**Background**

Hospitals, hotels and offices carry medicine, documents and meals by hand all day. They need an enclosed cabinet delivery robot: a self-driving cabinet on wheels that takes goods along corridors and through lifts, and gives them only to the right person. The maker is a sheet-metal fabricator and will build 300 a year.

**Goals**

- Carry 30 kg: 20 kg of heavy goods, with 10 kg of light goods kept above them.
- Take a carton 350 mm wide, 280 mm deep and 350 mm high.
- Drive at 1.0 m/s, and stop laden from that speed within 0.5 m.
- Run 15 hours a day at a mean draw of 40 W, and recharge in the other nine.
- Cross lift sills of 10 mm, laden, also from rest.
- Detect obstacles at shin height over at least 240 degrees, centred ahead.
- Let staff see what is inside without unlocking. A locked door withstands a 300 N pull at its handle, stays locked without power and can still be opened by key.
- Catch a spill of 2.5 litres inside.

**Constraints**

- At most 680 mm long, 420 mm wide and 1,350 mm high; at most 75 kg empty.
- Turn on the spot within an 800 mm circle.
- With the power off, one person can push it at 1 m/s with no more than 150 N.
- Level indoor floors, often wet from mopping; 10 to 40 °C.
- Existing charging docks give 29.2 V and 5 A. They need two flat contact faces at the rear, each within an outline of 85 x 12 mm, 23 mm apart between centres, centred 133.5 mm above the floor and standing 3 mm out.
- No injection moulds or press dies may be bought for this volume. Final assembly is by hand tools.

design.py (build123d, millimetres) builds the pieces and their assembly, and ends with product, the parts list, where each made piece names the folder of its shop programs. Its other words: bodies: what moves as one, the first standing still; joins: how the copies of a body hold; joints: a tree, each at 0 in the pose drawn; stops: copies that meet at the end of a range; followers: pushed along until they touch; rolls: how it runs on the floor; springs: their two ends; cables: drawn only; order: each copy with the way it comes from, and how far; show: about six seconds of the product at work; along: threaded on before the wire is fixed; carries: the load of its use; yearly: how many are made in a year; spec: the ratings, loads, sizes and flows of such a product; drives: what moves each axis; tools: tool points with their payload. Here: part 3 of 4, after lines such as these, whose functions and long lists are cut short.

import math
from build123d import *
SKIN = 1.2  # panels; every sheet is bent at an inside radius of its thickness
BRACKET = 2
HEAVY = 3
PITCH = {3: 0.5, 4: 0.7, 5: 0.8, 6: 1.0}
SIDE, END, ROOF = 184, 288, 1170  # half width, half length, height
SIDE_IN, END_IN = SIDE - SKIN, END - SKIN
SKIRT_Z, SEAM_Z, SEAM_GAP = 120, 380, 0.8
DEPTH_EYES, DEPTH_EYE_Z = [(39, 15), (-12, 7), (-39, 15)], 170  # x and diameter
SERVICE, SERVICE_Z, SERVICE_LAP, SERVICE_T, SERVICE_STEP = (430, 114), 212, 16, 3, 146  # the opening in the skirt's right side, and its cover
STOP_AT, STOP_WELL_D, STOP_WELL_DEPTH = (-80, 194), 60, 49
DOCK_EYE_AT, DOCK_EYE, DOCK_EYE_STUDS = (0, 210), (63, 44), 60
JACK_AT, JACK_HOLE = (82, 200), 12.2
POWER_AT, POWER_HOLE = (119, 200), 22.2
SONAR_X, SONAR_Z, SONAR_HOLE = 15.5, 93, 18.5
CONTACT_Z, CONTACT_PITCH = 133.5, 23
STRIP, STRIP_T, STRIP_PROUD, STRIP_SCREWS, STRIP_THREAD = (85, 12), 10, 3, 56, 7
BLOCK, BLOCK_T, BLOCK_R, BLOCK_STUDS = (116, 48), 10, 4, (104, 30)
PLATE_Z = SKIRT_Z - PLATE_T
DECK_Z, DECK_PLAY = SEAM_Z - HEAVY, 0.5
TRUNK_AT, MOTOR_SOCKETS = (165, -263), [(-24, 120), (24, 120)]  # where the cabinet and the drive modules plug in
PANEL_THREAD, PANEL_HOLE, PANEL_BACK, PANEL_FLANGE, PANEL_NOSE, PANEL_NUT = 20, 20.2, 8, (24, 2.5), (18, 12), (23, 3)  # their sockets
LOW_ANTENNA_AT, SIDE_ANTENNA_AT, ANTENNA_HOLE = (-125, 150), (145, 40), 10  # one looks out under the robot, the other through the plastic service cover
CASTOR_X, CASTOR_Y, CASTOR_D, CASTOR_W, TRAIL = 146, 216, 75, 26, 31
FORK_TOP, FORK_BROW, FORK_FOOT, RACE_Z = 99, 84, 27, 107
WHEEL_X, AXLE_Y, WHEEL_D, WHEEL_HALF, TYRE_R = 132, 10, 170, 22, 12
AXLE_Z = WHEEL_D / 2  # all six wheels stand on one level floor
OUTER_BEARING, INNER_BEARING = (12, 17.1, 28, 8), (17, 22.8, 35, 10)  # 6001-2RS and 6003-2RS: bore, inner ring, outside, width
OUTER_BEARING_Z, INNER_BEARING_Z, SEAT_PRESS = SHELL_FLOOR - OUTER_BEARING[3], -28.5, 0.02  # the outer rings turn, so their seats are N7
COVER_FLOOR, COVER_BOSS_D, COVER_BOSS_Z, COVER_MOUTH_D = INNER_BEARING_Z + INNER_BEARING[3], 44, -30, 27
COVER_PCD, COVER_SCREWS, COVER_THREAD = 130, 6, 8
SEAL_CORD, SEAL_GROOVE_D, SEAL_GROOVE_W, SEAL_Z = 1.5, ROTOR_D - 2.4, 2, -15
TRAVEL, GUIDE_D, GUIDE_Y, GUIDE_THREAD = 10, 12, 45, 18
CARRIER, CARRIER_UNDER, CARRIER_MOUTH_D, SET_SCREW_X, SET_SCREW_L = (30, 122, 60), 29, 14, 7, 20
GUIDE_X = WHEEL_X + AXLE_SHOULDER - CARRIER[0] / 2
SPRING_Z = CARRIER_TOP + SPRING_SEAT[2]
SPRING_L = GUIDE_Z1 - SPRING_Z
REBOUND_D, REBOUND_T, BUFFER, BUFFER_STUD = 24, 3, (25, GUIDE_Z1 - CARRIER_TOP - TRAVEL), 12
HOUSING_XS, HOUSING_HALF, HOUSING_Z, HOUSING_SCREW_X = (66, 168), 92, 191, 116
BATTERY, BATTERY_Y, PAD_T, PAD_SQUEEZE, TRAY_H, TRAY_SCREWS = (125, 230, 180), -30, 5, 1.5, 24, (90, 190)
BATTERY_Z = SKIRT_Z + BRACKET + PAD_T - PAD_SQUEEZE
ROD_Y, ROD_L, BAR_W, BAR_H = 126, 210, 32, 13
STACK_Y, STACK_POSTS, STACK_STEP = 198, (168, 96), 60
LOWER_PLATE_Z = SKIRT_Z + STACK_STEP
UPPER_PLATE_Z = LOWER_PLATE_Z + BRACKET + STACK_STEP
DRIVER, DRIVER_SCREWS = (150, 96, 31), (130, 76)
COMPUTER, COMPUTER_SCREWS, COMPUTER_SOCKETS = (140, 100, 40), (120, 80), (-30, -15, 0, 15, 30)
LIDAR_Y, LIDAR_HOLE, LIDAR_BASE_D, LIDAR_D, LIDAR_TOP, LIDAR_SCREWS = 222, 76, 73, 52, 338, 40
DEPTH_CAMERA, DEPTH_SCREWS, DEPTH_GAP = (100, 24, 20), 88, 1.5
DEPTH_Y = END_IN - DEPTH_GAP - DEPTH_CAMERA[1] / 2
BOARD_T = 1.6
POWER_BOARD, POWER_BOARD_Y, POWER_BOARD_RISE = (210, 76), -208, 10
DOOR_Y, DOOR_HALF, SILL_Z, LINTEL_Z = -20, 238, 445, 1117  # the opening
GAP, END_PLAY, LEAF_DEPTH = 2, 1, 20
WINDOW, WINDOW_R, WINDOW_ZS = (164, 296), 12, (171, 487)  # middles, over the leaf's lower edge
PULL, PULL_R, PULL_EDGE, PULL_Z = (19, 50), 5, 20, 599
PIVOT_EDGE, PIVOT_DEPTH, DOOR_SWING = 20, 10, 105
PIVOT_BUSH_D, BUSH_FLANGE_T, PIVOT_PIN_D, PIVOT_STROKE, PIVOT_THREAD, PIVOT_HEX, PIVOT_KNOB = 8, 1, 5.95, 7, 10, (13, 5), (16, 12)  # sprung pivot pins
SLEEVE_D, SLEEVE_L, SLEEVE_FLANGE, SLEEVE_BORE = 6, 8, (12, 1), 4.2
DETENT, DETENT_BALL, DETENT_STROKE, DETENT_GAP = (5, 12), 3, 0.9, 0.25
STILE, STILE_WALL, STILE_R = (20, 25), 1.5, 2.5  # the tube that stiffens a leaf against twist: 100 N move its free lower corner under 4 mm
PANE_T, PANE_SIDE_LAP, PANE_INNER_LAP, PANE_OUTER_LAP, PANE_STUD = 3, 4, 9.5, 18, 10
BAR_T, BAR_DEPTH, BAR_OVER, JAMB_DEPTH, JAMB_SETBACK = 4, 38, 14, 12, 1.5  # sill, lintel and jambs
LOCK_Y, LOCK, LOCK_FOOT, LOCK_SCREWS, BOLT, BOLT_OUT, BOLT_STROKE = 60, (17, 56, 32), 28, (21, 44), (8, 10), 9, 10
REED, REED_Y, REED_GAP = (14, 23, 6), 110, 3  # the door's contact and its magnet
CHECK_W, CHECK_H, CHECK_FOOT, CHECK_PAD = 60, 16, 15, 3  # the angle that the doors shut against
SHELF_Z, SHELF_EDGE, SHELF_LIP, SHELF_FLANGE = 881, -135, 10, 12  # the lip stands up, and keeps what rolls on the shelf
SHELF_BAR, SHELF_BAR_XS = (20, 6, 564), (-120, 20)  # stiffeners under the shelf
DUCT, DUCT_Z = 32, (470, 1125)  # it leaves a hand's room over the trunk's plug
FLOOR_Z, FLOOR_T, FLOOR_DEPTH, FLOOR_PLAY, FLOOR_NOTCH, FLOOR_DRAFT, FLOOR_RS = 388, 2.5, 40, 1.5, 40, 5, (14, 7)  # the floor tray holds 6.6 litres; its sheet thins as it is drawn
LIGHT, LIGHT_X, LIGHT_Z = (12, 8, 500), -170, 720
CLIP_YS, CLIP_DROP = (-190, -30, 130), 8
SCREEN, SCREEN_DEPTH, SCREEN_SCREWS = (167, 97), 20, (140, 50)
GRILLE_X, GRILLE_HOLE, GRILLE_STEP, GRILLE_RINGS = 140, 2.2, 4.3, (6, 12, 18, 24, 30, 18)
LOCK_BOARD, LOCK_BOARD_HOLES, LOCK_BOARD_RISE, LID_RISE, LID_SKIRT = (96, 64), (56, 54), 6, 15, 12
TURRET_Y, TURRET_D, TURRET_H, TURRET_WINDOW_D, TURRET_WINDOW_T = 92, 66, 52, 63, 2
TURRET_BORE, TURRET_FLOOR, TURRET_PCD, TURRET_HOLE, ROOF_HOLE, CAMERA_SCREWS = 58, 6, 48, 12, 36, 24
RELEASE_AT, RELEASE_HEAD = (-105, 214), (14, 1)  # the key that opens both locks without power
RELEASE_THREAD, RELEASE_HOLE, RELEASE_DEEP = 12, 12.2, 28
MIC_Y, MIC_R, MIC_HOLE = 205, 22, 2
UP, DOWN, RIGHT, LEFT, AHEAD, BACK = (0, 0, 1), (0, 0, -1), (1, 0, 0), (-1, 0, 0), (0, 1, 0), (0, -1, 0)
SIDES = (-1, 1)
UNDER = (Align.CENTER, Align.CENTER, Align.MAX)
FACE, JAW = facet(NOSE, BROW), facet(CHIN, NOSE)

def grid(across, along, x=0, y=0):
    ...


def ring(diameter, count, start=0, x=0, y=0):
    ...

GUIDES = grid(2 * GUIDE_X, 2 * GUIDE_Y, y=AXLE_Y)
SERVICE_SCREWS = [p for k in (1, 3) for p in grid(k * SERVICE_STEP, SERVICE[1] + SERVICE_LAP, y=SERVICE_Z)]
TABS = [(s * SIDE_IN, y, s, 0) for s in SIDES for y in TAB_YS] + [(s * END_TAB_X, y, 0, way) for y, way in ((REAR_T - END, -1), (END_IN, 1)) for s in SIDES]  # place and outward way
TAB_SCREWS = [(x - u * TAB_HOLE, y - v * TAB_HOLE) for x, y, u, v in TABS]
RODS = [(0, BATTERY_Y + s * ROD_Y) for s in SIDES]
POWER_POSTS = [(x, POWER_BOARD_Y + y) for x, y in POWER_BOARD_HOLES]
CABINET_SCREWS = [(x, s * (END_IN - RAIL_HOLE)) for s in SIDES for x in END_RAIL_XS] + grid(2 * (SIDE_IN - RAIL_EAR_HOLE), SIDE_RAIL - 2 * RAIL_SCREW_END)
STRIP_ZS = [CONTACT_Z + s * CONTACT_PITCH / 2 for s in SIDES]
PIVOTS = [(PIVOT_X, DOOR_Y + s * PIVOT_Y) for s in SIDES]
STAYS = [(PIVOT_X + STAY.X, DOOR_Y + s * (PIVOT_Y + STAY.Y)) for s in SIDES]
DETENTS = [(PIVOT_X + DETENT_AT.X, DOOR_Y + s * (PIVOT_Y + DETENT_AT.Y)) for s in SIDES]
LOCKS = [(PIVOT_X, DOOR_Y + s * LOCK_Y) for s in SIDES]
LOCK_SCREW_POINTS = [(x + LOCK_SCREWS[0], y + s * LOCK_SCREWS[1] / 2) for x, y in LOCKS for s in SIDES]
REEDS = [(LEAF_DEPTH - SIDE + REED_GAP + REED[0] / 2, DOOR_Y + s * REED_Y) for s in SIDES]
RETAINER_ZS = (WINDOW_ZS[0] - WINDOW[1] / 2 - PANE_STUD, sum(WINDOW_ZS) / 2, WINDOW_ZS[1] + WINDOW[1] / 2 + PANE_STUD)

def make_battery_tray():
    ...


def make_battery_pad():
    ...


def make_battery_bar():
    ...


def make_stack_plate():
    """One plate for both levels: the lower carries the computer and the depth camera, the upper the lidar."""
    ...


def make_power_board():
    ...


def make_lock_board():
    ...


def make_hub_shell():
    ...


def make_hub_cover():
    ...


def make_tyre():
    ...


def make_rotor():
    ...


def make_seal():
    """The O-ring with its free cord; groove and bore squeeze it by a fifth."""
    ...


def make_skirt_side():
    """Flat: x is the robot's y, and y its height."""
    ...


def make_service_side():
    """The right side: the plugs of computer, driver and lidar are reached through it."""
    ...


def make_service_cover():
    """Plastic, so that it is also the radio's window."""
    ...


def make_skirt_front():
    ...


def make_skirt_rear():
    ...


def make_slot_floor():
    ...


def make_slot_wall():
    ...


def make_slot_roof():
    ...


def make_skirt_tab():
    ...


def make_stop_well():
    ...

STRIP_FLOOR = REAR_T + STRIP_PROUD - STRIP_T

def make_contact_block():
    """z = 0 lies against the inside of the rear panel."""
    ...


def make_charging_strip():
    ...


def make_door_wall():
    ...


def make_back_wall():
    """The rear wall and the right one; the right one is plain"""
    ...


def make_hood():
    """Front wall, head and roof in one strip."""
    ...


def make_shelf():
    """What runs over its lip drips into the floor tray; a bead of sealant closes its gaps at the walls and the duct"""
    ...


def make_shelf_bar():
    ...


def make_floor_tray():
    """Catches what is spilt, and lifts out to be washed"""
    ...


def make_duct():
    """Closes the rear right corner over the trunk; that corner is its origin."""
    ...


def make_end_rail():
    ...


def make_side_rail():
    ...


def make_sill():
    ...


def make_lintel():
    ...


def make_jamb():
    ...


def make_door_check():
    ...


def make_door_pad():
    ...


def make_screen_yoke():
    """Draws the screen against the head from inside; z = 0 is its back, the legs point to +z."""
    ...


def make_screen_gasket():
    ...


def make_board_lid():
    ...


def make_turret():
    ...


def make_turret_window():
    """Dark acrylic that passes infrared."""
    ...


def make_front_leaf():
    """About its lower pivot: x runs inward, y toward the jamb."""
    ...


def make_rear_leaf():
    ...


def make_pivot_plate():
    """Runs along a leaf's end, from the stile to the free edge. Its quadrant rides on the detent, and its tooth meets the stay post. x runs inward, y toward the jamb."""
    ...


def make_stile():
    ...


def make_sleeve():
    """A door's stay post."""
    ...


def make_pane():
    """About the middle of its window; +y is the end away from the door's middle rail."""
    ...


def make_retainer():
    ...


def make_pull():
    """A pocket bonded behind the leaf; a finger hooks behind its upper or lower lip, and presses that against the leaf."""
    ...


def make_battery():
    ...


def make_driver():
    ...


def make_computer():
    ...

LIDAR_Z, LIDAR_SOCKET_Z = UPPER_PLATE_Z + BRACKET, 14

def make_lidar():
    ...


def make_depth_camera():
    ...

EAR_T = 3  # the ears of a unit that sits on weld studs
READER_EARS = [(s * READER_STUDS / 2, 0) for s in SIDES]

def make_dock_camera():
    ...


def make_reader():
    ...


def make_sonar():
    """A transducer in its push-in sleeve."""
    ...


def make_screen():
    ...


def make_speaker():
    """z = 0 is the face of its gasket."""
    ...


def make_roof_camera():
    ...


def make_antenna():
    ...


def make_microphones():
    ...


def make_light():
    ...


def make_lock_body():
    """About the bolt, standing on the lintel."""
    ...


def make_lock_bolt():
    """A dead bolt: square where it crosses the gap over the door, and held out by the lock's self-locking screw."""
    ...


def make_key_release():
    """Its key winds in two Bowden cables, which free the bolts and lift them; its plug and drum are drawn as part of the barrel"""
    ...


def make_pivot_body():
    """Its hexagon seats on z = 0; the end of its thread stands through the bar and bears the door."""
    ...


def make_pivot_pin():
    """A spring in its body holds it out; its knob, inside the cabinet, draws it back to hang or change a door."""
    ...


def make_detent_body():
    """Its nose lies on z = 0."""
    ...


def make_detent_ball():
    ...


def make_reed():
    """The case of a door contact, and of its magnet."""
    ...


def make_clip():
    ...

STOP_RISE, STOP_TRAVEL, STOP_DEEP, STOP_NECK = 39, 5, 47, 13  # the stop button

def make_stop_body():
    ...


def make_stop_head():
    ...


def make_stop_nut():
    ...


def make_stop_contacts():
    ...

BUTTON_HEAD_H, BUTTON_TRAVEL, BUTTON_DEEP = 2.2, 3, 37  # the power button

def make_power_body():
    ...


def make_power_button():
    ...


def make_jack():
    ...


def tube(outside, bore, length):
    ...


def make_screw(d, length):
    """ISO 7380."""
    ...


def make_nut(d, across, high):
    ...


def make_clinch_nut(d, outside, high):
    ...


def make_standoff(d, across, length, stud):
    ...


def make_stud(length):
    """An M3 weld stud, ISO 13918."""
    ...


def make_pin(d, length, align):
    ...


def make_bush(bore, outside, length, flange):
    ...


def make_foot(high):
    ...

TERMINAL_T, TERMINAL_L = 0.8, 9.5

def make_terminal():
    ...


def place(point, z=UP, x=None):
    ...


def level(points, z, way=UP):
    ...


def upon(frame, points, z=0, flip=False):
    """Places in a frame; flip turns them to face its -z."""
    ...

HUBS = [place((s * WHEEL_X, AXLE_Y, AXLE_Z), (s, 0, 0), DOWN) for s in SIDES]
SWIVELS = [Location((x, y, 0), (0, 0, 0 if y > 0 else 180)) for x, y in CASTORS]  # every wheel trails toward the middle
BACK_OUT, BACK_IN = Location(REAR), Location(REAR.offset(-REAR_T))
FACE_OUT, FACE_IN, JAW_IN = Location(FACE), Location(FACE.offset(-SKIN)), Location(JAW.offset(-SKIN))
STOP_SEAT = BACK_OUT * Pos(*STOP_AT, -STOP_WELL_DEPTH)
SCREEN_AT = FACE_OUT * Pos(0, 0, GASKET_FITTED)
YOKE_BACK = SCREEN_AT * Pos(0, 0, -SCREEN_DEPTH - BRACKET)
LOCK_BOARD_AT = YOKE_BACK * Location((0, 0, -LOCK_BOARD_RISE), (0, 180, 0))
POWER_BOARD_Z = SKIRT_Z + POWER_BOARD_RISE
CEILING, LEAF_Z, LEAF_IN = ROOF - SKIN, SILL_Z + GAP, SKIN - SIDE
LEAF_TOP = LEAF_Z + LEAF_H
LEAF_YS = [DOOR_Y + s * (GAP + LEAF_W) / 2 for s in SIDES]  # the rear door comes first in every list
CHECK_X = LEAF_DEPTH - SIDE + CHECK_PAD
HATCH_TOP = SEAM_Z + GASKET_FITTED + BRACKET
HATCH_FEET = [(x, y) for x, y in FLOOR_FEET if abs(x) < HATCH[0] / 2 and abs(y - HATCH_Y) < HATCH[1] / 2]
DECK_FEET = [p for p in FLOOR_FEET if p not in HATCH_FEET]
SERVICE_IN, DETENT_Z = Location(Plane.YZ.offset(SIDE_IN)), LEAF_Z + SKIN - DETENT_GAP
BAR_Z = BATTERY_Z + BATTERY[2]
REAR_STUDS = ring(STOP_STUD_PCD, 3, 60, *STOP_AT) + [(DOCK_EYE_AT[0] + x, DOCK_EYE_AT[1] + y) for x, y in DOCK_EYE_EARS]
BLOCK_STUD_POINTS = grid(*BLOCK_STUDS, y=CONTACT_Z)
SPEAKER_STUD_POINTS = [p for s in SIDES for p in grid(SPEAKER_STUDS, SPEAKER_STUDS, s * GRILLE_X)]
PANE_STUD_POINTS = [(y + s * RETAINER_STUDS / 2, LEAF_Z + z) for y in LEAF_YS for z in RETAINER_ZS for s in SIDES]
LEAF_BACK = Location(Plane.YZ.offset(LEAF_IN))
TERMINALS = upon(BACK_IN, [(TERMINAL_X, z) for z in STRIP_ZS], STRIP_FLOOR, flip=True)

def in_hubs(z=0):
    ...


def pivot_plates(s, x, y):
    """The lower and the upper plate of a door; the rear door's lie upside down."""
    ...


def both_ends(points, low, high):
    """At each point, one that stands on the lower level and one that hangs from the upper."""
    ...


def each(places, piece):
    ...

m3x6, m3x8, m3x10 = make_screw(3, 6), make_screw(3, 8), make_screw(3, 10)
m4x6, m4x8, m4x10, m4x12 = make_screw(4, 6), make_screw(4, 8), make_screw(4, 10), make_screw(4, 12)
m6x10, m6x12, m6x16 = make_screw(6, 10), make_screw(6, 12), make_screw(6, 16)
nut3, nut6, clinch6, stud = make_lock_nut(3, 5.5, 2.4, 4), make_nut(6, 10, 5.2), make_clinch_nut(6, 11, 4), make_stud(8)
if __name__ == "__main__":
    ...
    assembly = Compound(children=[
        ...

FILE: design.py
        *each(in_hubs(INNER_BEARING_Z), tube(INNER_BEARING[1], INNER_BEARING[0], INNER_BEARING[3])),  # Cover bearing inner ring
        *each(in_hubs(INNER_BEARING_Z), tube(INNER_BEARING[2], INNER_BEARING[1] + 0.1, INNER_BEARING[3])),  # Cover bearing outer ring
        *each(HUBS, make_hub_shell()),  # Hub shell
        *each(HUBS, make_rotor()),  # Rotor
        *each(HUBS, make_tyre()),  # Tyre
        *each(HUBS, make_hub_cover()),  # Hub cover
        *each(in_hubs(COVER_FLOOR), tube(52, 40, 2)),  # Encoder ring
        *each(in_hubs(SEAL_Z), make_seal()),  # Hub seal
        *each([p for hub in HUBS for p in upon(hub, ring(COVER_PCD, COVER_SCREWS), -WHEEL_HALF, flip=True)], m3x10),  # Hub screw

        Pos(0, BATTERY_Y, SKIRT_Z) * make_battery_tray(),  # Battery tray-1
        *each(level(grid(*TRAY_SCREWS, y=BATTERY_Y), SKIRT_Z + BRACKET), m4x6),  # Tray screw
        Pos(0, BATTERY_Y, SKIRT_Z + BRACKET) * make_battery_pad(),  # Battery pad-1
        Pos(0, BATTERY_Y, BATTERY_Z) * make_battery(),  # Battery-1
        Pos(0, BATTERY_Y, BAR_Z) * make_battery_bar(),  # Battery bar-1
        *each(level(RODS, PLATE_Z + ROD_L - 8), make_pin(6, ROD_L, UNDER)),  # Battery rod
        *each(level(RODS, SKIRT_Z) + level(RODS, PLATE_Z, DOWN) + level(RODS, BAR_Z, DOWN) + level(RODS, BAR_Z + BRACKET), nut6),  # Rod nut
        *each(level(POWER_POSTS, SKIRT_Z), make_standoff(3, 5.5, POWER_BOARD_RISE, 6)),  # Power board standoff
        Pos(0, POWER_BOARD_Y, POWER_BOARD_Z) * make_power_board(),  # Power board-1
        *each(level(POWER_POSTS, POWER_BOARD_Z + BOARD_T), m3x6),  # Power board screw
        Pos(0, STACK_Y, SKIRT_Z) * make_driver(),  # Motor driver-1
        *each(level(grid(*DRIVER_SCREWS, y=STACK_Y), PLATE_Z, DOWN), m4x10),  # Driver screw
        *each([p for z in (SKIRT_Z, LOWER_PLATE_Z + BRACKET) for p in level(grid(*STACK_POSTS, y=STACK_Y), z)], make_standoff(4, 7, STACK_STEP, 8)),  # Stack standoff
        *each([Pos(0, STACK_Y, z) for z in (LOWER_PLATE_Z, UPPER_PLATE_Z)], make_stack_plate()),  # Stack plate
        *each(level(grid(*STACK_POSTS, y=STACK_Y), LIDAR_Z), m4x8),  # Stack screw
        Pos(0, STACK_Y, LOWER_PLATE_Z + BRACKET) * make_computer(),  # Computer-1
        *each(level(grid(*COMPUTER_SCREWS, y=STACK_Y), LOWER_PLATE_Z, DOWN), m4x8),  # Computer screw
        Pos(0, DEPTH_Y, DEPTH_EYE_Z) * make_depth_camera(),  # Depth camera-1
        *each(level([(s * DEPTH_SCREWS / 2, DEPTH_Y) for s in SIDES], LOWER_PLATE_Z + BRACKET), m3x8),  # Depth camera screw
        Pos(0, LIDAR_Y, LIDAR_Z) * make_lidar(),  # Lidar-1
        *each(level(grid(LIDAR_SCREWS, LIDAR_SCREWS, y=LIDAR_Y), UPPER_PLATE_Z, DOWN), m3x8),  # Lidar screw
        *each([place((*LOW_ANTENNA_AT, PLATE_Z), DOWN), place((*SIDE_ANTENNA_AT, HOUSING_Z))], make_antenna()),  # Antenna

        Location(Plane.YZ.offset(-SIDE)) * make_skirt_side(),  # Skirt side-1
        SERVICE_IN * make_service_side(),  # Service side-1
        *each(upon(SERVICE_IN, SERVICE_SCREWS, flip=True), make_clinch_nut(3, 6.3, 1.5)),  # Service nut
        SERVICE_IN * Pos(0, 0, SKIN) * make_service_cover(),  # Service cover-1
        *each(upon(SERVICE_IN, SERVICE_SCREWS, SKIN + SERVICE_T), m3x8),  # Service screw
        Location() * make_skirt_front(),  # Skirt front-1
        *each(upon(BACK_IN, REAR_STUDS, flip=True), stud),  # Rear stud
        *each(upon(BACK_IN, BLOCK_STUD_POINTS, flip=True), make_stud(16)),  # Block stud
        Location() * make_skirt_rear(),  # Skirt rear-1
        Location() * make_slot_floor(),  # Slot floor-1
        Location() * make_slot_wall(),  # Slot wall-1
        Location() * make_slot_roof(),  # Slot roof-1
        *each([place((x, y, SKIRT_Z), UP, (u, v, 0)) for x, y, u, v in TABS], make_skirt_tab()),  # Skirt tab
        *each(level(TAB_SCREWS, SKIRT_Z + BRACKET), make_clinch_nut(4, 7.9, 2)),  # Tab nut
        *each(level(TAB_SCREWS, PLATE_Z, DOWN), m4x10),  # Tab screw
        *each(upon(BACK_IN, REAR_STUDS, -EAR_T, flip=True), nut3),  # Rear nut
        BACK_IN * Pos(*STOP_AT) * make_stop_well(),  # Stop well-1
        STOP_SEAT * make_stop_body(),  # Stop button body-1
        STOP_SEAT * make_stop_head(),  # Stop button head-1
        STOP_SEAT * make_stop_nut(),  # Stop button nut-1
        STOP_SEAT * make_stop_contacts(),  # Stop button contacts-1
        BACK_IN * Pos(*DOCK_EYE_AT) * make_dock_camera(),  # Docking camera-1
        BACK_OUT * Pos(*JACK_AT) * make_jack(),  # Charging jack-1
        BACK_IN * Pos(*JACK_AT, -4.3) * make_nut(12, 14, 4.3),  # Charging jack nut-1
        BACK_OUT * Pos(*POWER_AT) * make_power_body(),  # Power button body-1
        BACK_OUT * Pos(*POWER_AT) * make_power_button(),  # Power button-1
        BACK_IN * Pos(*POWER_AT, -3) * make_nut(22, 25, 3),  # Power button nut-1
        *each(upon(BACK_OUT, [(s * SONAR_X, SONAR_Z) for s in SIDES]), make_sonar()),  # Sonar
        *each(upon(BACK_IN, BLOCK_STUD_POINTS, -BLOCK_T, flip=True), nut3),  # Block nut
        BACK_IN * Pos(0, CONTACT_Z) * make_contact_block(),  # Contact block-1
        *each(upon(BACK_IN, [(0, z) for z in STRIP_ZS], STRIP_FLOOR), make_charging_strip()),  # Charging strip
        *each(TERMINALS, make_terminal()),  # Ring terminal
        *each([t * Pos(0, 0, TERMINAL_T) for t in TERMINALS], m3x6),  # Terminal screw
        *each(upon(BACK_IN, grid(STRIP_SCREWS, CONTACT_PITCH, y=CONTACT_Z), -BLOCK_T, flip=True), m3x10),  # Strip screw

        Location() * make_back_wall(),  # Back wall-1
        Location() * make_door_wall(),  # Door wall-1
        *each(upon(FACE_IN, SPEAKER_STUD_POINTS, flip=True) + upon(JAW_IN, READER_EARS, flip=True), stud),  # Head stud
        Location() * make_hood(),  # Hood-1
        Location() * make_shelf(),  # Shelf-1
        *each([place((x, -SHELF_BAR[2] / 2, SHELF_Z - SKIN - SHELF_BAR[1] / 2), AHEAD) for x in SHELF_BAR_XS], make_shelf_bar()),  # Shelf bar
        Pos(SIDE_IN, -END_IN, DUCT_Z[0]) * make_duct(),  # Duct-1
        *each([place((0, s * END_IN, SEAM_Z), UP, (0, s, 0)) for s in SIDES], make_end_rail()),  # End rail
        *each([place((s * SIDE_IN, 0, SEAM_Z), UP, (s, 0, 0)) for s in SIDES], make_side_rail()),  # Side rail
        *each(level(CABINET_SCREWS, DECK_Z, DOWN), clinch6),  # Rail nut
        *each(level(CABINET_SCREWS, SEAM_Z + BRACKET), m6x10),  # Cabinet screw
        Pos(0, 0, FLOOR_Z) * make_floor_tray(),  # Floor tray-1
        *each(level(DECK_FEET, FLOOR_Z), make_foot(FLOOR_Z - SEAM_Z)),  # Deck foot
        *each(level(HATCH_FEET, FLOOR_Z), make_foot(FLOOR_Z - HATCH_TOP)),  # Hatch foot
        Pos(0, 0, SILL_Z - BAR_T) * make_sill(),  # Sill-1
        Pos(0, 0, LINTEL_Z) * make_lintel(),  # Lintel-1
        *each([Pos(JAMB_DEPTH / 2 - SIDE_IN, DOOR_Y + s * (DOOR_HALF + JAMB_SETBACK + HEAVY / 2), SILL_Z) for s in SIDES], make_jamb()),  # Jamb
        *each([place((CHECK_X, DOOR_Y, SILL_Z), UP, LEFT), place((CHECK_X, DOOR_Y, LINTEL_Z), DOWN, LEFT)], make_door_check()),  # Door check
        *each([place((CHECK_X, DOOR_Y, z), LEFT) for z in (SILL_Z + BRACKET + CHECK_H / 2, LINTEL_Z - BRACKET - CHECK_H / 2)], make_door_pad()),  # Door pad
        *each(level(LOCKS, LINTEL_Z + BAR_T), make_lock_body()),  # Lock body
        *each(level(LOCKS, LINTEL_Z + BAR_T), make_lock_bolt()),  # Lock bolt
        *each(level(LOCK_SCREW_POINTS, LINTEL_Z, DOWN), m3x8),  # Lock screw
        Pos(*RELEASE_AT, ROOF) * make_key_release(),  # Key release-1
        Pos(*RELEASE_AT, CEILING - 3) * make_nut(RELEASE_THREAD, 14, 3),  # Key release nut-1
        *each(level(REEDS, LINTEL_Z), make_reed()),  # Door contact
        *each(level([(x - REED[0] - REED_GAP, y) for x, y in REEDS], LEAF_TOP - SKIN - HEAVY), make_reed()),  # Door magnet
        *each([place((LIGHT_X, s * END_IN, LIGHT_Z), UP, (-s, 0, 0)) for s in SIDES], make_light()),  # LED light bar
        *each(level([(TRUNK_AT[0], y) for y in CLIP_YS] + [(LIGHT_X + 20, y) for y in CLIP_YS], CEILING), make_clip()),  # Cable clip

        SCREEN_AT * make_screen(),  # Screen-1
        FACE_OUT * make_screen_gasket(),  # Screen gasket-1
        YOKE_BACK * make_screen_yoke(),  # Screen yoke-1
        *each(upon(YOKE_BACK, grid(*SCREEN_SCREWS), flip=True), m3x8),  # Screen screw
        *each(upon(YOKE_BACK, grid(*LOCK_BOARD_HOLES), BRACKET, flip=True), tube(4.2, 3, LOCK_BOARD_RISE + BRACKET)),  # Yoke standoff
        LOCK_BOARD_AT * make_lock_board(),  # Lock board-1
        *each(upon(LOCK_BOARD_AT, grid(*LOCK_BOARD_HOLES), BOARD_T), make_standoff(3, 5.5, LID_RISE, 6)),  # Lid standoff
        LOCK_BOARD_AT * Location((0, 0, BOARD_T + LID_RISE + SKIN), (0, 180, 0)) * make_board_lid(),  # Board lid-1
        *each(upon(LOCK_BOARD_AT, grid(*LOCK_BOARD_HOLES), BOARD_T + LID_RISE + SKIN), m3x6),  # Lid screw
        *each(upon(FACE_IN, [(s * GRILLE_X, 0) for s in SIDES]), make_speaker()),  # Speaker
        JAW_IN * make_reader(),  # Code reader-1
        *each(upon(FACE_IN, SPEAKER_STUD_POINTS, -EAR_T, flip=True) + upon(JAW_IN, READER_EARS, -EAR_T, flip=True), nut3),  # Head nut
        Pos(0, MIC_Y, CEILING) * make_microphones(),  # Microphone array-1
        Pos(0, TURRET_Y, ROOF) * make_turret(),  # Turret-1
        Pos(0, TURRET_Y, ROOF + TURRET_H - TURRET_WINDOW_T) * make_turret_window(),  # Turret window-1
        Pos(0, TURRET_Y, ROOF + TURRET_FLOOR) * make_roof_camera(),  # Roof camera-1
        *each(level(ring(CAMERA_SCREWS, 2, y=TURRET_Y), ROOF, DOWN), make_screw(3, 12)),  # Roof camera screw
        *each(level(ring(TURRET_PCD, 3, 90, y=TURRET_Y), CEILING, DOWN), m3x8),  # Turret screw

        *each(upon(LEAF_BACK, PANE_STUD_POINTS), make_stud(10)),  # Pane stud
        Pos(*PIVOTS[0], LEAF_Z) * make_rear_leaf(),  # Rear leaf-1
        Pos(*PIVOTS[1], LEAF_Z) * make_front_leaf(),  # Front leaf-1
        *each([p for s, at in zip(SIDES, PIVOTS) for p in pivot_plates(s, *at)], make_pivot_plate()),  # Pivot plate
        *each(both_ends(PIVOTS, LEAF_TOP, LEAF_Z), make_bush(6, PIVOT_BUSH_D, 6, 12)),  # Pivot bush

        *each(level([(LEAF_IN + STILE[0] / 2, y + s * (PIVOT_EDGE - SKIN - STILE[1] / 2)) for s, (_, y) in zip(SIDES, PIVOTS)], LEAF_Z + SKIN + HEAVY), make_stile()),  # Stile
        *each(both_ends(PIVOTS, LINTEL_Z + BAR_T, SILL_Z - BAR_T), make_pivot_body()),  # Pivot body
        *each(both_ends(PIVOTS, LINTEL_Z + BAR_T, SILL_Z - BAR_T), make_pivot_pin()),  # Pivot pin
        *each(level(DETENTS, DETENT_Z), make_detent_body()),  # Detent body
        *each(level(DETENTS, DETENT_Z), make_detent_ball()),  # Detent ball
        *each(both_ends(STAYS, SILL_Z, LINTEL_Z), make_sleeve()),  # Sleeve
        *each(both_ends(STAYS, SILL_Z + SLEEVE_L, LINTEL_Z - SLEEVE_L), m4x12),  # Sleeve screw
        *each([LEAF_BACK * Location((y, LEAF_Z + z, 0), (0, 0, a)) for y in LEAF_YS for z, a in zip(WINDOW_ZS, (180, 0))], make_pane()),  # Pane
        *each(upon(LEAF_BACK, [(y, LEAF_Z + z) for y in LEAF_YS for z in RETAINER_ZS], PANE_T), make_retainer()),  # Retainer
        *each(upon(LEAF_BACK, PANE_STUD_POINTS, PANE_T + SKIN), nut3),  # Pane nut
        *each(upon(LEAF_BACK, [(DOOR_Y + s * (GAP / 2 + PULL_EDGE), LEAF_Z + PULL_Z) for s in SIDES]), make_pull()),  # Pull
    ])


# ================================================================ product
def copies(name, first, last=None):
    return [f"{name}-{k}" for k in range(first, (last or first) + 1)]


def share(name, count, k):
    """The copies of the k-th wheel, castor or door, which has count of them."""
    return copies(name, (k - 1) * count + 1, k * count)


def made(name, material, finish, **more):
    return {name: {"folder": name.lower().replace(" ", "_"), "material": material, "finish": finish, **more}}


def unit(title, material, finish, grams, threads=(), **more):
    return {"bought": title, "material": material, "finish": finish, "grams": grams, **({"threads": list(threads)} if threads else {}), **more}


def thread(d, z0, z1, male=False, at=(0, 0), pitch=None):
    return {"male": male, "d": d, "pitch": pitch or PITCH[d], "from": [*at, z0], "to": [*at, z1]}


def tapped(points, d, z0, z1):
    return [thread(d, z0, z1, at=p) for p in points]


def standoff(d, across, length, stud, grams):
    title = f"brass hexagon spacer M{d} x {length}, male-female, stud {stud}, {across} across flats"
    return unit(title, "brass", "brass", grams, [thread(d, 0, -stud, True), thread(d, length, length - stud)])


def weld_stud(length, grams):
    return unit(f"weld stud M3 x {length}, ISO 13918 PT, steel 4.8, copper plated", "mild steel S235", "copper plated steel", grams, [thread(3, 2, length, True)])


WHITE, BLACK, ZINC, DC01, S235, ALUMINIUM = "#f2f2f2 paint", "black paint", "zinc steel", "steel DC01", "mild steel S235", "aluminium 6061-T6"
CASTOR = "hooded swivel castor, top plate 66 x 66, 75 x 26 polyurethane, ball bearings, 60 kg"
STATOR = "hub motor stator 112 x 20, 27 slots, 24 V 100 W, 5 N m, with Hall sensors and 1024 line encoder head"
STOP_BUTTON = "emergency stop button 22 mm, 30 mm head, twist release, 2 NC"
POWER_BUTTON = "white latching power button, flush, 22 mm barrel, 30 V 5 A"
JACK = "DC charging socket, panel 5.5 x 2.5, M12, 30 V 5 A"
DOOR_LOCK = "motor dead bolt 12 V 0.4 A, stroke 10, 40 N, self-locking screw, with controller, state switch and cable release, holds 500 N"
KEY_RELEASE = "key release for two cabinet locks, flush barrel M12, with two Bowden cables"
PIVOT = "index plunger M10x1, short, pin 6, travel 7, knob 16"
BALL_PLUNGER = "ball plunger M5 x 12, slot, steel, 6 to 12 N"
PANEL_SOCKET = "keyed panel socket M20, IP67, 4 contacts of 15 A and 8 for signals, with its lead"

PIECES = {}
for name, material, finish in (
    *[(n, DC01, WHITE) for n in ("Skirt side", "Service side", "Skirt front", "Skirt rear", "Slot floor", "Slot wall", "Slot roof", "Skirt tab", "Back wall", "Door wall", "Hood", "Shelf",
                                 "Duct", "End rail", "Side rail", "Door check", "Front leaf", "Rear leaf", "Retainer", "Hatch cover", "Board lid")],
    *[(n, S235, WHITE) for n in ("Deck", "Sill", "Lintel", "Jamb", "Shelf bar", "Pivot plate", "Stile")],
    *[(n, S235, BLACK) for n in ("Base plate", "Stirrup", "Upper stirrup")],
    *[(n, DC01, BLACK) for n in ("Wheel guard", "Wheel housing", "Apron cover", "Screen yoke")],
    *[(n, DC01, ZINC) for n in ("Battery tray", "Battery bar", "Stack plate")],
    *[(n, ALUMINIUM, "aluminium") for n in ("Carrier", "Hub shell", "Hub cover", "Stop well", "Turret")],
    ("Post", "free-cutting steel 11SMnPb30", ZINC), ("Guide", "hardened shaft steel", "ground steel"), ("Sleeve", "steel C45", ZINC),
    ("Axle", "steel C45", "blackened steel"), ("Spring", "spring steel", "blackened steel"),
    ("Rebound ring", "rubber NBR", "black rubber"), ("Door pad", "rubber EPDM", "black rubber"),
    *[(n, "foam", "black foam") for n in ("Battery pad", "Hatch gasket", "Screen gasket")],
    *[(n, "ABS", "#f2f2f2 plastic") for n in ("Floor tray", "Service cover")],
    ("Contact block", "acetal (POM)", "black plastic"), ("Charging strip", "brass C360", "brass"),
    ("Pane", "acrylic", "#f08c40 clear"), ("Turret window", "acrylic", "#6a6a6a plastic"), ("Pull", "PA12", "#707070 plastic"),
    ("Power board", "FR4", "green"), ("Lock board", "FR4", "green"),
):
    PIECES |= made(name, material, finish)
# Screws in tapped holes and clinch nuts, and the set screws, come with a locking patch, which their names leave out
for size, names in {
    "ISO7380 M3x6": ("Power board screw", "Lid screw", "Hatch screw", "Terminal screw"),
    "ISO7380 M3x8": ("Depth camera screw", "Lidar screw", "Lock screw", "Screen screw", "Turret screw", "Service screw"),
    "ISO7380 M3x10": ("Hub screw", "Strip screw"), "ISO7380 M3x12": ("Roof camera screw",),
    "ISO7380 M4x6": ("Guard screw", "Tray screw", "Housing screw", "Apron screw"), "ISO7380 M4x8": ("Stack screw", "Computer screw", "Resistor screw"),
    "ISO7380 M4x10": ("Driver screw", "Tab screw"), "ISO7380 M4x12": ("Sleeve screw",),
    "ISO7380 M6x10": ("Cabinet screw",), "ISO7380 M6x12": ("Post screw", "Castor screw"), "ISO7380 M6x16": ("Guide screw", "Stirrup screw"),
    f"ISO4026 M6x{SET_SCREW_L}": ("Axle set screw",), "ISO10511 M3": ("Rear nut", "Block nut", "Head nut", "Pane nut"), "ISO4032 M6": ("Rod nut",), "ISO7089 M12": ("Spring seat",),
    "CLINCH M3": ("Service nut",), "CLINCH M4": ("Tab nut",), "CLINCH M6": ("Rail nut", "Castor nut", "Stirrup nut"), "STANDOFF M3x8": ("Yoke standoff",), f"ROD M6x{ROD_L}": ("Battery rod",),
    "BEARING 6001": ("Shell bearing inner ring", "Shell bearing outer ring"), "BEARING 6003": ("Cover bearing inner ring", "Cover bearing outer ring"),
    "ORING 119x1.5": ("Hub seal",),
}.items():
    PIECES |= {name: {"bought": size} for name in names}
PIECES |= {
    "Castor plate": unit(CASTOR, "zinc steel", BLACK, 150),
    "Castor fork": unit(CASTOR, "zinc steel", BLACK, 260),
    "Castor wheel": unit(CASTOR, "polyurethane", "black plastic", 110),
    "Stator": unit(STATOR, "laminated silicon steel", "steel", 620),
    "Windings": unit(STATOR, "copper wire", "copper", 310),
    "Hall and encoder board": unit(STATOR, "glass-epoxy board", "green", 8),
    "Rotor": unit("hub motor rotor ring 122 x 113 x 20, 30 neodymium poles", "steel ring with neodymium magnets", "nickel", 240),
    "Encoder ring": unit("multipole encoder magnet ring 52 x 40 x 2", "bonded ferrite", "black ferrite", 6),
    "Tyre": unit("solid tyre 170 x 44 for a 6.5 inch hub motor", "rubber", "black rubber", 350),
    "Stator key": unit("parallel key DIN6885 A 5 x 5 x 12, steel C45", "steel C45", "bright steel", 2.1),
    "Axle seal": unit("push-in sealing sleeve for a 6 mm cable in an 8 mm bore, 10 long", "rubber NBR", "black rubber", 0.3),
    "Dowel": unit("grooved pin 6 x 12, half-length taper grooves, ISO 8745", "steel", "bright steel", 2.6),
    "Circlip": unit("shaft circlip DIN 471 17 x 1, groove 16.2 x 1.1", "spring steel", "blackened spring steel", 0.8, flexible=True),
    "Guide bush": unit("linear ball bush 12 x 21 x 57, long, 657 N", "bearing steel", "ground steel", 80),
    "Pivot bush": unit("flanged plain bush 6 x 8 x 6, flange 12, plastic", "filled pa6 with solid lubricant", "dark grey plastic", 0.3),
    "Pivot body": unit(PIVOT, "zinc steel", ZINC, 6, [thread(PIVOT_THREAD, 0, BUSH_FLANGE_T - GAP - BAR_T, True, pitch=1)]),
    "Pivot pin": unit(PIVOT, "steel pin, blackened, with a pa6 knob", "black", 7),
    "Detent body": unit(BALL_PLUNGER, "mild steel", "blackened steel", 1.4, [thread(DETENT[0], -DETENT[1], 0, True)]),
    "Detent ball": unit(BALL_PLUNGER, "hardened steel", "hardened steel", 0.11),
    "Bump stop": unit("rubber bump stop 25 x 40, M6 stud", "rubber", "black rubber", 32, [thread(6, 0, -BUFFER_STUD, True)]),
    "Deck foot": unit("self-adhesive rubber foot 20 x 8, 6 kg", "polyurethane", "black rubber", 2.4),
    "Hatch foot": unit("self-adhesive rubber foot 20 x 5, 6 kg", "polyurethane", "black rubber", 1.5),
    "Panel socket": unit(PANEL_SOCKET, "brass, nickel-plated", "nickel", 22, [thread(PANEL_THREAD, -PANEL_BACK, 0, True, pitch=1), thread(PANEL_NOSE[0], PANEL_FLANGE[1], PANEL_NOSE[1], True, pitch=1)]),
    "Socket nut": unit(PANEL_SOCKET, "brass, nickel-plated", "nickel", 3, [thread(PANEL_THREAD, 0, PANEL_NUT[1], pitch=1)]),
    **{name: unit(f"keyed {form} cable plug with screw ring, IP67, 4 contacts of 15 A and 8 for signals", "pa6", "black plastic", 25, [thread(PANEL_NOSE[0], PANEL_FLANGE[1] + 2, PANEL_NOSE[1], pitch=1)])
       for name, form in (("Motor plug", "angled"), ("Trunk plug", "straight"))},
    "Braking resistor": unit("aluminium-housed power resistor 1.5 ohm 100 W, 65 x 48 x 24, with its lead", "aluminium", "gold anodised aluminium", 115),
    "Power board standoff": standoff(3, 5.5, POWER_BOARD_RISE, 6, 2.2),
    "Lid standoff": standoff(3, 5.5, LID_RISE, 6, 3.3),
    "Stack standoff": standoff(4, 7, STACK_STEP, 8, 21),
    **{name: weld_stud(8, 0.4) for name in ("Rear stud", "Head stud")},
    "Pane stud": weld_stud(10, 0.5),
    "Block stud": weld_stud(16, 0.8),
    "Ring terminal": unit("crimp ring terminal M3, bare, 1.5-2.5 mm2", "copper, tinned", "tin", 0.6),
    "Battery": unit("LiFePO4 battery pack 25.6 V 30 Ah, 8 cells, 20 A, with protection board, thermistor and RS-485 charge gauge", "ABS case", "blue plastic", 6600),
    "Motor driver": unit("dual hub motor servo driver 24 V, 2 x 15 A, CAN, with stop input, logic supply, motion controller and IMU", "aluminium", "black anodised aluminium", 430, tapped(grid(*DRIVER_SCREWS), 4, 0, 8)),
    "Computer": unit("fanless navigation computer 12 V 12 W", "aluminium", "grey anodised aluminium", 750, tapped(grid(*COMPUTER_SCREWS), 4, 0, 8)),
    "Lidar": unit("2D lidar 905 nm, 270 degrees, 25 m, 5 V 2 W", "PC", "black plastic", 200, tapped(grid(LIDAR_SCREWS, LIDAR_SCREWS), 3, 0, 8)),
    "Depth camera": unit("depth camera 79 x 63 degrees, USB 5 V 2 W", "aluminium", "black plastic", 70, tapped([(s * DEPTH_SCREWS / 2, 0) for s in SIDES], 3, 10, 2)),
    "Docking camera": unit("infrared docking camera with black filter window, USB 5 V 1 W", "ABS", "#303030 plastic", 55),
    "Sonar": unit("ultrasonic range sensor 40 kHz in a push-in rubber sleeve, 5 V", "rubber", "#e4e4e4 plastic", 9),
    "Antenna": unit("self-adhesive puck antenna 2.4 and 5 GHz for metal surfaces, with coaxial lead", "ABS", "black plastic", 10),
    "Microphone array": unit("self-adhesive array of four microphones, USB 5 V", "ABS", "black plastic", 18),
    "Screen": unit("7 inch touch panel computer 1024 x 600 with amplifier, 12 V 7 W", "glass and aluminium", "#08080c plastic", 480, tapped(grid(*SCREEN_SCREWS), 3, -SCREEN_DEPTH, 8 - SCREEN_DEPTH)),
    "Speaker": unit("loudspeaker 52 x 52 x 30 with foam gasket, 4 ohm, 3 W", "zinc steel", "black paint", 105),
    "Code reader": unit("QR code reader module, USB 5 V 1 W", "ABS", "#b4bac2 plastic", 60),
    "Roof camera": unit("upward infrared positioning camera, USB 5 V 1 W", "ABS", "black plastic", 30, tapped(ring(CAMERA_SCREWS, 2), 3, 0, 8)),
    "LED light bar": unit("self-adhesive LED light bar 500 mm, amber, 12 V 2.5 W", "aluminium and PC", "#ffb050 plastic", 55),
    "Cable clip": unit("self-adhesive cable clip 16 x 11", "PA6", "white plastic", 2),
    "Lock body": unit(DOOR_LOCK, "zinc steel", ZINC, 110, tapped([(LOCK_SCREWS[0], s * LOCK_SCREWS[1] / 2) for s in SIDES], 3, 0, 6)),
    "Lock bolt": unit(DOOR_LOCK, "nickel-plated steel", "steel", 18),
    "Key release": unit(KEY_RELEASE, "zinc", "black paint", 20, [thread(RELEASE_THREAD, -16, 0, True, pitch=1)]),
    "Key release nut": unit(KEY_RELEASE, "zinc steel", ZINC, 1.3, [thread(RELEASE_THREAD, 0, 3, pitch=1)]),
    "Door contact": unit("self-adhesive reed contact 23 x 14 x 6, closes within 8 mm on steel, 0.5 A", "ABS", "white plastic", 3),
    "Door magnet": unit("self-adhesive cased magnet 23 x 14 x 6 for a reed contact", "ABS", "white plastic", 4),
    "Stop button body": unit(STOP_BUTTON, "pa6", "black plastic", 14, [thread(22, -STOP_NECK, -0.5, True, pitch=1.5)]),
    "Stop button head": unit(STOP_BUTTON, "pa6", "red plastic", 9),
    "Stop button nut": unit(STOP_BUTTON, "pa6", "grey plastic", 4, [thread(22, -8, -2, pitch=1.5)]),
    "Stop button contacts": unit(STOP_BUTTON, "pa6", "grey plastic", 28),
    "Power button body": unit(POWER_BUTTON, "stainless steel 304", "#e8e8e8 paint", 29, [thread(22, 0, -16, True, pitch=1)]),
    "Power button": unit(POWER_BUTTON, "stainless steel 304", "#e8e8e8 paint", 5),
    "Power button nut": unit(POWER_BUTTON, "nickel brass", "nickel", 5, [thread(22, 0, 3, pitch=1)]),
    "Charging jack": unit(JACK, "brass, nickel-plated", "nickel", 6, [thread(12, -14, 0, True, pitch=1)]),
    "Charging jack nut": unit(JACK, "brass, nickel-plated", "nickel", 2, [thread(12, 0, 4.3, pitch=1)]),
}

# ---------------------------------------------------------------- what moves, and what holds
WHEELS = [(1, -1, "left"), (2, 1, "right")]
DOORS = [(1, -1, "rear", "Rear leaf-1"), (2, 1, "front", "Front leaf-1")]
BODIES, JOINTS, JOINS, STOPS, FOLLOWERS, SPRINGS, DRIVES = {"chassis": ["Base plate-1"]}, [], [], [], [], [], []


def joint(name, kind, on, members, at, axis, **more):
    BODIES[name] = members
    JOINTS.append({"name": name, "type": kind, "on": on, "moves": name, "at": list(at), "axis": list(axis), **more})


def join(kind, host, *guests):
    JOINS.extend([host, guest, kind] for guest in guests)


def of(k, *names):
    return [f"{name}-{k}" for name in names]


def spot(frame, x=0, y=0, z=0):
    return tuple((frame * Pos(x, y, z)).position)


for k, s, side in WHEELS:
    fixed = of(k, "Carrier", "Bump stop", "Axle", "Axle seal", "Stator key", "Stator", "Windings", "Hall and encoder board", "Circlip", "Shell bearing inner ring", "Cover bearing inner ring")
    turning = of(k, "Hub shell", "Rotor", "Tyre", "Hub cover", "Encoder ring", "Hub seal", "Shell bearing outer ring", "Cover bearing outer ring")
    joint(f"{side} suspension", "slide", "chassis", fixed + [c for name in ("Guide bush", "Spring seat", "Axle set screw") for c in share(name, 2, k)], (s * GUIDE_X, AXLE_Y, AXLE_Z), UP, range=[-TRAVEL, TRAVEL])
    joint(f"{side} wheel", "hinge", f"{side} suspension", turning + share("Hub screw", COVER_SCREWS, k), spot(HUBS[k - 1]), LEFT)
    STOPS += [{"joint": f"{side} suspension", "at": TRAVEL, "between": of(k, "Bump stop", "Upper stirrup")},
              {"joint": f"{side} suspension", "at": -TRAVEL, "between": [f"Carrier-{k}", f"Rebound ring-{2 * k}"]}]
    SPRINGS += [{"copy": name, "from": [f"{side} suspension", [*at, SPRING_Z]], "to": ["chassis", [*at, SPRING_Z + SPRING_L]]} for name, at in zip(share("Spring", 2, k), GUIDES[2 * k - 2:])]
    # direct drive: 5 N m at 4.2 A and 12 N m at 10 A; 675 degrees a second are 1 m/s. There is no friction brake: the driver holds the wheel while it has power.
    # It keeps to 1.5 m/s2 when laden, and to 1.1 m/s2 when empty; the castors of the empty robot stay down to about 1.2 m/s2.
    DRIVES.append({"joint": f"{side} wheel", "by": of(k, "Stator", "Rotor"), "rated": 5, "peak": 12, "speed": 675})
    join("press", f"Axle-{k}", f"Axle seal-{k}")
    join("press", f"Hub shell-{k}", f"Shell bearing outer ring-{k}")
    join("press", f"Hub cover-{k}", f"Cover bearing outer ring-{k}")
    join("glue", f"Hub shell-{k}", *of(k, "Rotor", "Tyre"))
    join("glue", f"Hub cover-{k}", f"Encoder ring-{k}")
    join("glue", f"Stirrup-{k}", *share("Rebound ring", 2, k))
for k, swivel in enumerate(SWIVELS, 1):
    joint(f"castor swivel {k}", "hinge", "chassis", [f"Castor fork-{k}"], spot(swivel, z=RACE_Z), UP)
    joint(f"castor wheel {k}", "hinge", f"castor swivel {k}", [f"Castor wheel-{k}"], spot(swivel, 0, -TRAIL, CASTOR_D / 2), LEFT)
for k, s, side, leaf in DOORS:
    parts = [leaf, *of(k, "Stile", "Pull", "Door magnet")] + [c for name, count in (("Pivot plate", 2), ("Pivot bush", 2), ("Pane", 2), ("Retainer", 3), ("Pane stud", 6), ("Pane nut", 6)) for c in share(name, count, k)]
    detent = [f"Detent ball-{k}", f"Pivot plate-{2 * k - 1}"]
    joint(f"{side} lock", "slide", "chassis", [f"Lock bolt-{k}"], (*LOCKS[k - 1], LINTEL_Z), UP, range=[0, BOLT_STROKE])
    joint(f"{side} door", "hinge", "chassis", parts, (*PIVOTS[k - 1], LEAF_Z), (0, 0, -s), range=[0, DOOR_SWING], after={f"{side} lock": BOLT_STROKE}, holds_by=detent)
    joint(f"{side} detent", "slide", "chassis", [f"Detent ball-{k}"], (*DETENTS[k - 1], DETENT_Z), DOWN, range=[0, DETENT_STROKE])
    FOLLOWERS.append({"joint": f"{side} detent", "between": detent, "toward": -1})
    for pin, end, z, way in zip(share("Pivot pin", 2, k), ("upper", "lower"), (LINTEL_Z, SILL_Z), (UP, DOWN)):
        joint(f"{side} {end} pivot", "slide", "chassis", [pin], (*PIVOTS[k - 1], z), way, range=[0, PIVOT_STROKE])
    STOPS += [{"joint": f"{side} door", "at": 0, "between": [leaf, "Door pad-1"]},
              {"joint": f"{side} door", "at": DOOR_SWING, "between": [f"Pivot plate-{2 * k - 1}", f"Sleeve-{2 * k - 1}"]}]
    DRIVES.append({"joint": f"{side} lock", "by": of(k, "Lock body", "Lock bolt"), "rated": 40, "peak": 80, "speed": 25})  # it draws the bolt against a pull of 100 N on the door
    join("weld", leaf, f"Stile-{k}", *share("Pivot plate", 2, k), *share("Pane stud", 6, k))  # TIG, and stud welds
    join("weld", f"Stile-{k}", *share("Pivot plate", 2, k))
    join("glue", leaf, f"Pull-{k}", *share("Pane", 2, k))  # adhesive tape, drawn without thickness
    join("glue", f"Pivot plate-{2 * k}", f"Door magnet-{k}")
    join("press", f"Pivot plate-{2 * k - 1}", f"Pivot bush-{2 * k}")
    join("press", f"Pivot plate-{2 * k}", f"Pivot bush-{2 * k - 1}")
joint("stop button", "slide", "chassis", ["Stop button head-1"], spot(STOP_SEAT, z=STOP_RISE), AHEAD, range=[0, STOP_TRAVEL])  # it latches, and a twist releases it
joint("power button", "slide", "chassis", ["Power button-1"], spot(BACK_OUT, *POWER_AT), AHEAD, range=[0, BUTTON_TRAVEL])

# the skirt and the cabinet are TIG welded and ground flush; tabs, rails and the shelf are spot welded, studs are stud welded
for k, side in enumerate(("Skirt side-1", "Service side-1"), 1):
    join("weld", side, "Skirt front-1", "Skirt rear-1", "Slot floor-1", "Slot roof-1", *share("Skirt tab", 2, k))
    join("glue", f"Door check-{k}", f"Door pad-{k}")
join("weld", "Skirt front-1", "Slot floor-1", *copies("Skirt tab", 7, 8))
join("weld", "Slot floor-1", "Slot wall-1")
join("weld", "Slot roof-1", "Slot wall-1")
join("weld", "Skirt rear-1", *copies("Skirt tab", 5, 6), *copies("Rear stud", 1, 5), *copies("Block stud", 1, 4))
join("weld", "Back wall-1", "Door wall-1", "Hood-1", "Shelf-1", "Duct-1", "End rail-1", "Side rail-2")
join("weld", "Shelf-1", *copies("Shelf bar", 1, 2))
join("weld", "Hood-1", "Door wall-1", "Shelf-1", "End rail-2", *copies("Head stud", 1, 10))
join("weld", "Door wall-1", "Sill-1", "Lintel-1", "Side rail-1", *copies("Jamb", 1, 2))
join("weld", "Sill-1", "Door check-1")
join("weld", "Lintel-1", "Door check-2")
# clinch nuts and standoffs are pressed in until the sheet flows into their undercut, and the dowels' grooves bite; all are drawn at the size of their holes
for k in range(1, len(TABS) + 1):
    join("press", f"Skirt tab-{k}", f"Tab nut-{k}")
join("press", "Service side-1", *copies("Service nut", 1, len(SERVICE_SCREWS)))
join("press", "Base plate-1", *copies("Castor nut", 1, 16), *copies("Stirrup nut", 1, 4))
join("press", "Deck-1", *copies("Dowel", 1, 2), *copies("Rail nut", 1, 8))
join("press", "Screen yoke-1", *copies("Yoke standoff", 1, 4))
join("press", "Skirt rear-1", *copies("Sonar", 1, 2))  # the ribs of their rubber sleeves are not drawn
# all but the turret's window stick by their own adhesive tape
join("glue", "Lintel-1", *copies("Door contact", 1, 2))
join("glue", "Hood-1", "Microphone array-1", "Screen gasket-1", "LED light bar-2", *copies("Cable clip", 1, 6))
join("glue", "Door wall-1", "LED light bar-1")
join("glue", "Base plate-1", "Antenna-1")
join("glue", "Wheel housing-2", "Antenna-2")
join("glue", "Deck-1", "Hatch gasket-1")
join("glue", "Floor tray-1", *copies("Deck foot", 1, len(DECK_FEET)), *copies("Hatch foot", 1, len(HATCH_FEET)))
join("glue", "Battery tray-1", "Battery pad-1")
join("glue", "Turret-1", "Turret window-1")
JOINS += [[foot, "Deck-1", "rests"] for foot in copies("Deck foot", 1, len(DECK_FEET))]


# ---------------------------------------------------------------- order of assembly
def put(names, way=None, travel=40, **more):
    names = [names] if isinstance(names, str) else names
    return {"put": names, **({"from": list(way), "travel": travel} if way else {}), **more}


def group(name, *steps):
    return {"group": name, "steps": list(steps)}


def drive_module(k, s, side):
    """The shell goes on in a press that guides it, since its magnets pull at the stator before its bearing finds the axle."""
    out, inward = (s, 0, 0), (-s, 0, 0)
    return [
        group(f"{side} shell", put(f"Hub shell-{k}"), put(of(k, "Shell bearing inner ring", "Shell bearing outer ring"), inward, 50), put(f"Rotor-{k}", inward), put(f"Tyre-{k}", inward, 50)),
        group(f"{side} cover", put(f"Hub cover-{k}"), put(of(k, "Cover bearing inner ring", "Cover bearing outer ring"), out), put(f"Encoder ring-{k}", out), put(f"Hub seal-{k}", out)),
        group(f"{side} carrier", put(f"Carrier-{k}"), put(share("Guide bush", 2, k), UP, 70), put(f"Bump stop-{k}", UP)),
        group(f"{side} guides", put(f"Stirrup-{k}"), put(share("Guide", 2, k), UP, 80), put(share("Guide screw", 2, k), DOWN), put(share("Rebound ring", 2, k), UP, 140)),
        group(f"{side} drive", put(f"Axle-{k}"), put(f"Stator key-{k}", DOWN), put(of(k, "Stator", "Windings", "Hall and encoder board"), out), put(f"Circlip-{k}", out),
              put(f"@{side} cover", inward, 60), put(f"@{side} shell", out, 50), put(share("Hub screw", COVER_SCREWS, k), inward, 60),
              put(f"Axle seal-{k}", inward), put(f"@{side} carrier", inward), put(share("Axle set screw", 2, k), DOWN), put(f"@{side} guides", DOWN, 200),
              put(share("Spring seat", 2, k), UP, 70), put(share("Spring", 2, k), UP, 70), put(f"Upper stirrup-{k}", UP, 70), put(share("Guide screw", 2, k + 2), UP)),
    ]


def door(k, s, side, leaf):
    plates, bushes = share("Pivot plate", 2, k), share("Pivot bush", 2, k)
    return group(f"{side} door", put(leaf), put(f"Stile-{k}", RIGHT), put(plates, RIGHT), put(share("Pane stud", 6, k), RIGHT), put(bushes[0], UP), put(bushes[1], DOWN),
                 put(f"Pull-{k}", RIGHT), put(share("Pane", 2, k), RIGHT), put(share("Retainer", 3, k), RIGHT), put(share("Pane nut", 6, k), RIGHT), put(f"Door magnet-{k}", RIGHT))


def hang(k, s, side, leaf):
    """The door is pushed into its opening, over the detent, with the bolt and both pivot pins drawn back; the pins then spring into its bushes."""
    upper, lower = share("Pivot pin", 2, k)
    return put(f"@{side} door", path=[[0, 0, DETENT_STROKE], [-80, 0, 0]], aside={f"Lock bolt-{k}": [0, 0, BOLT_STROKE], upper: [0, 0, PIVOT_STROKE], lower: [0, 0, -PIVOT_STROKE]})


def through_door(names, way, travel, *moves):
    """Into the cabinet by the door opening, then along the moves, then along way to its place."""
    return put(names, path=[[v * travel for v in way], *map(list, moves), [-2.2 * SIDE, 0, 0]])


OUT_OF_FACE, INTO_FACE, INTO_JAW = tuple(FACE.z_dir), tuple(-FACE.z_dir), tuple(-JAW.z_dir)
ORDER = [
    *[step for wheel in WHEELS for step in drive_module(*wheel)],
    group("computer level", put("Stack plate-1"), put("Computer-1", UP), put(copies("Computer screw", 1, 4), DOWN), put("Depth camera-1", DOWN), put(copies("Depth camera screw", 1, 2), UP)),
    group("lidar level", put("Stack plate-2"), put("Lidar-1", UP), put(copies("Lidar screw", 1, 4), DOWN)),
    group("contacts", put("Contact block-1"), put(copies("Charging strip", 1, 2), BACK), put(copies("Strip screw", 1, 4), AHEAD),
          put(copies("Ring terminal", 1, 2), AHEAD), put(copies("Terminal screw", 1, 2), AHEAD)),
    group("stop", put("Stop well-1"), put(["Stop button body-1", "Stop button head-1"], BACK, 80), put("Stop button nut-1", AHEAD), put("Stop button contacts-1", AHEAD)),
    *[group(f"tab {k}", put(f"Skirt tab-{k}"), put(f"Tab nut-{k}", UP)) for k in range(1, len(TABS) + 1)],
    group("rear panel", put("Skirt rear-1"), put(copies("Rear stud", 1, 5) + copies("Block stud", 1, 4), AHEAD)),
    group("service side", put("Service side-1"), put(copies("Service nut", 1, len(SERVICE_SCREWS)), LEFT)),
    group("skirt", put("Slot floor-1"), put("Slot wall-1", UP), put("Slot roof-1", UP), put("Skirt front-1", AHEAD, 60), put("Skirt side-1", LEFT), put("@service side", RIGHT),
          put("@rear panel", BACK), *[put(f"@tab {k}", DOWN) for k in range(1, len(TABS) + 1)],
          put("@contacts", AHEAD), put(copies("Block nut", 1, 4), AHEAD), put("@stop", AHEAD), put("Docking camera-1", AHEAD), put(copies("Rear nut", 1, 5), AHEAD),
          put("Charging jack-1", BACK), put("Charging jack nut-1", AHEAD), put(["Power button body-1", "Power button-1"], BACK, 50), put("Power button nut-1", AHEAD, 50), put(copies("Sonar", 1, 2), BACK)),
    group("hood", put("Hood-1"), put(copies("Head stud", 1, 8), INTO_FACE), put(copies("Head stud", 9, 10), INTO_JAW), put("End rail-2", BACK)),
    group("door frame", put("Door wall-1"), put(["Sill-1", "Lintel-1"], RIGHT), put(copies("Jamb", 1, 2), RIGHT), put(copies("Door check", 1, 2), RIGHT), put("Side rail-1", RIGHT)),
    group("shelf", put("Shelf-1"), put(copies("Shelf bar", 1, 2), DOWN)),
    group("yoke", put("Screen yoke-1"), put(copies("Yoke standoff", 1, 4), OUT_OF_FACE), put("Lock board-1", INTO_FACE), put(copies("Lid standoff", 1, 4), INTO_FACE),
          put("Board lid-1", INTO_FACE), put(copies("Lid screw", 1, 4), INTO_FACE)),
    group("turret", put("Turret-1"), put("Roof camera-1", UP, 60), put(copies("Roof camera screw", 1, 2), DOWN), put("Turret window-1", UP)),
    *[door(*leaf) for leaf in DOORS],
    group("cabinet", put("Back wall-1"), put("Duct-1", LEFT), put("End rail-1", DOWN), put("Side rail-2", DOWN), put("@shelf", AHEAD, 620), put("@hood", LEFT, 400), put("@door frame", LEFT, 60),
          through_door("Code reader-1", INTO_JAW, 30, (0, -150, 0)), through_door(copies("Head nut", 9, 10), INTO_JAW, 30, (0, -150, 0)),
          through_door(copies("Speaker", 1, 2), INTO_FACE, 12, (0, 0, -45), (0, -160, -25)), through_door(copies("Head nut", 1, 8), INTO_FACE, 35, (0, -8, -12), (0, 0, -90), (0, -160, 0)),
          put("Screen gasket-1", OUT_OF_FACE), put("Screen-1", OUT_OF_FACE), through_door("@yoke", INTO_FACE, 60, (0, -120, -70)), through_door(copies("Screen screw", 1, 4), INTO_FACE, 60, (0, -120, -70)),
          put("@turret", UP), through_door(copies("Turret screw", 1, 3), DOWN, 120), through_door("Microphone array-1", DOWN, 12, (0, -80, -100)),
          put("Key release-1", UP), through_door("Key release nut-1", DOWN, 35, (0, -80, -100)),
          through_door(copies("Cable clip", 1, 3), DOWN, 100), through_door(copies("Cable clip", 4, 6), DOWN, 15, (50, 0, 0), (0, 0, -100)),
          *[through_door(of(k, "Lock body", "Lock bolt"), UP, 14, (0, 15 * s, 0), (100, 0, 0), (0, 0, -120)) for k, s, _, _ in DOORS], through_door(copies("Lock screw", 1, 4) + copies("Door contact", 1, 2), DOWN, 40),
          *[through_door(f"LED light bar-{k}", (0, -s, 0), 5, (12, 0, 0), (0, -120 * s, 0)) for k, s, _, _ in DOORS], put(copies("Door pad", 1, 2), LEFT),
          put(copies("Sleeve", 1, 4), LEFT), through_door(copies("Sleeve screw", 1, 4)[::2], UP, 40), through_door(copies("Sleeve screw", 1, 4)[1::2], DOWN, 40),
          *[through_door(of(2 * k - 1, "Pivot body", "Pivot pin"), UP, 14, (80, -40 * s, 0), (0, 0, -120)) for k, s, _, _ in DOORS],
          *[put(of(2 * k, "Pivot body", "Pivot pin"), DOWN, 100) for k in (1, 2)], *[put(of(k, "Detent body", "Detent ball"), DOWN, 100) for k in (1, 2)]),
    group("deck", put("Deck-1"), put(copies("Rail nut", 1, 8), DOWN), put(copies("Dowel", 1, 2), UP), put("Panel socket-3", UP), put("Socket nut-3", DOWN), put("Hatch gasket-1", UP)),
    group("floor tray", put("Floor tray-1"), put(copies("Deck foot", 1, len(DECK_FEET)) + copies("Hatch foot", 1, len(HATCH_FEET)), DOWN)),

    put("Base plate-1"), put(copies("Castor nut", 1, 16) + copies("Stirrup nut", 1, 4), UP), put(copies("Panel socket", 1, 2) + ["Antenna-1"], DOWN), put(copies("Socket nut", 1, 2), UP),
    put("@left drive", DOWN, 120), put("@right drive", DOWN, 120), put(copies("Stirrup screw", 1, 4), DOWN), put(copies("Motor plug", 1, 2), DOWN),
    put(copies("Wheel guard", 1, 2), DOWN, 130), put(copies("Guard screw", 1, 8), DOWN), put(copies("Wheel housing", 1, 2), UP, 80), put(copies("Housing screw", 1, 4), UP), put("Antenna-2", UP),
    put("Braking resistor-1", DOWN), put(copies("Resistor screw", 1, 4), DOWN), put("Apron cover-1", DOWN, 60), put(copies("Apron screw", 1, 4), DOWN),
    *[put(of(k, "Castor plate", "Castor fork", "Castor wheel"), DOWN) for k in range(1, 5)], *[put([f"Castor screw-{k + 1}" for k in range(16) if k // 2 % 2 == (s > 0)], path=[[0, 0, -30], [6 * s, 0, 0], [0, 0, -100]]) for s in SIDES],
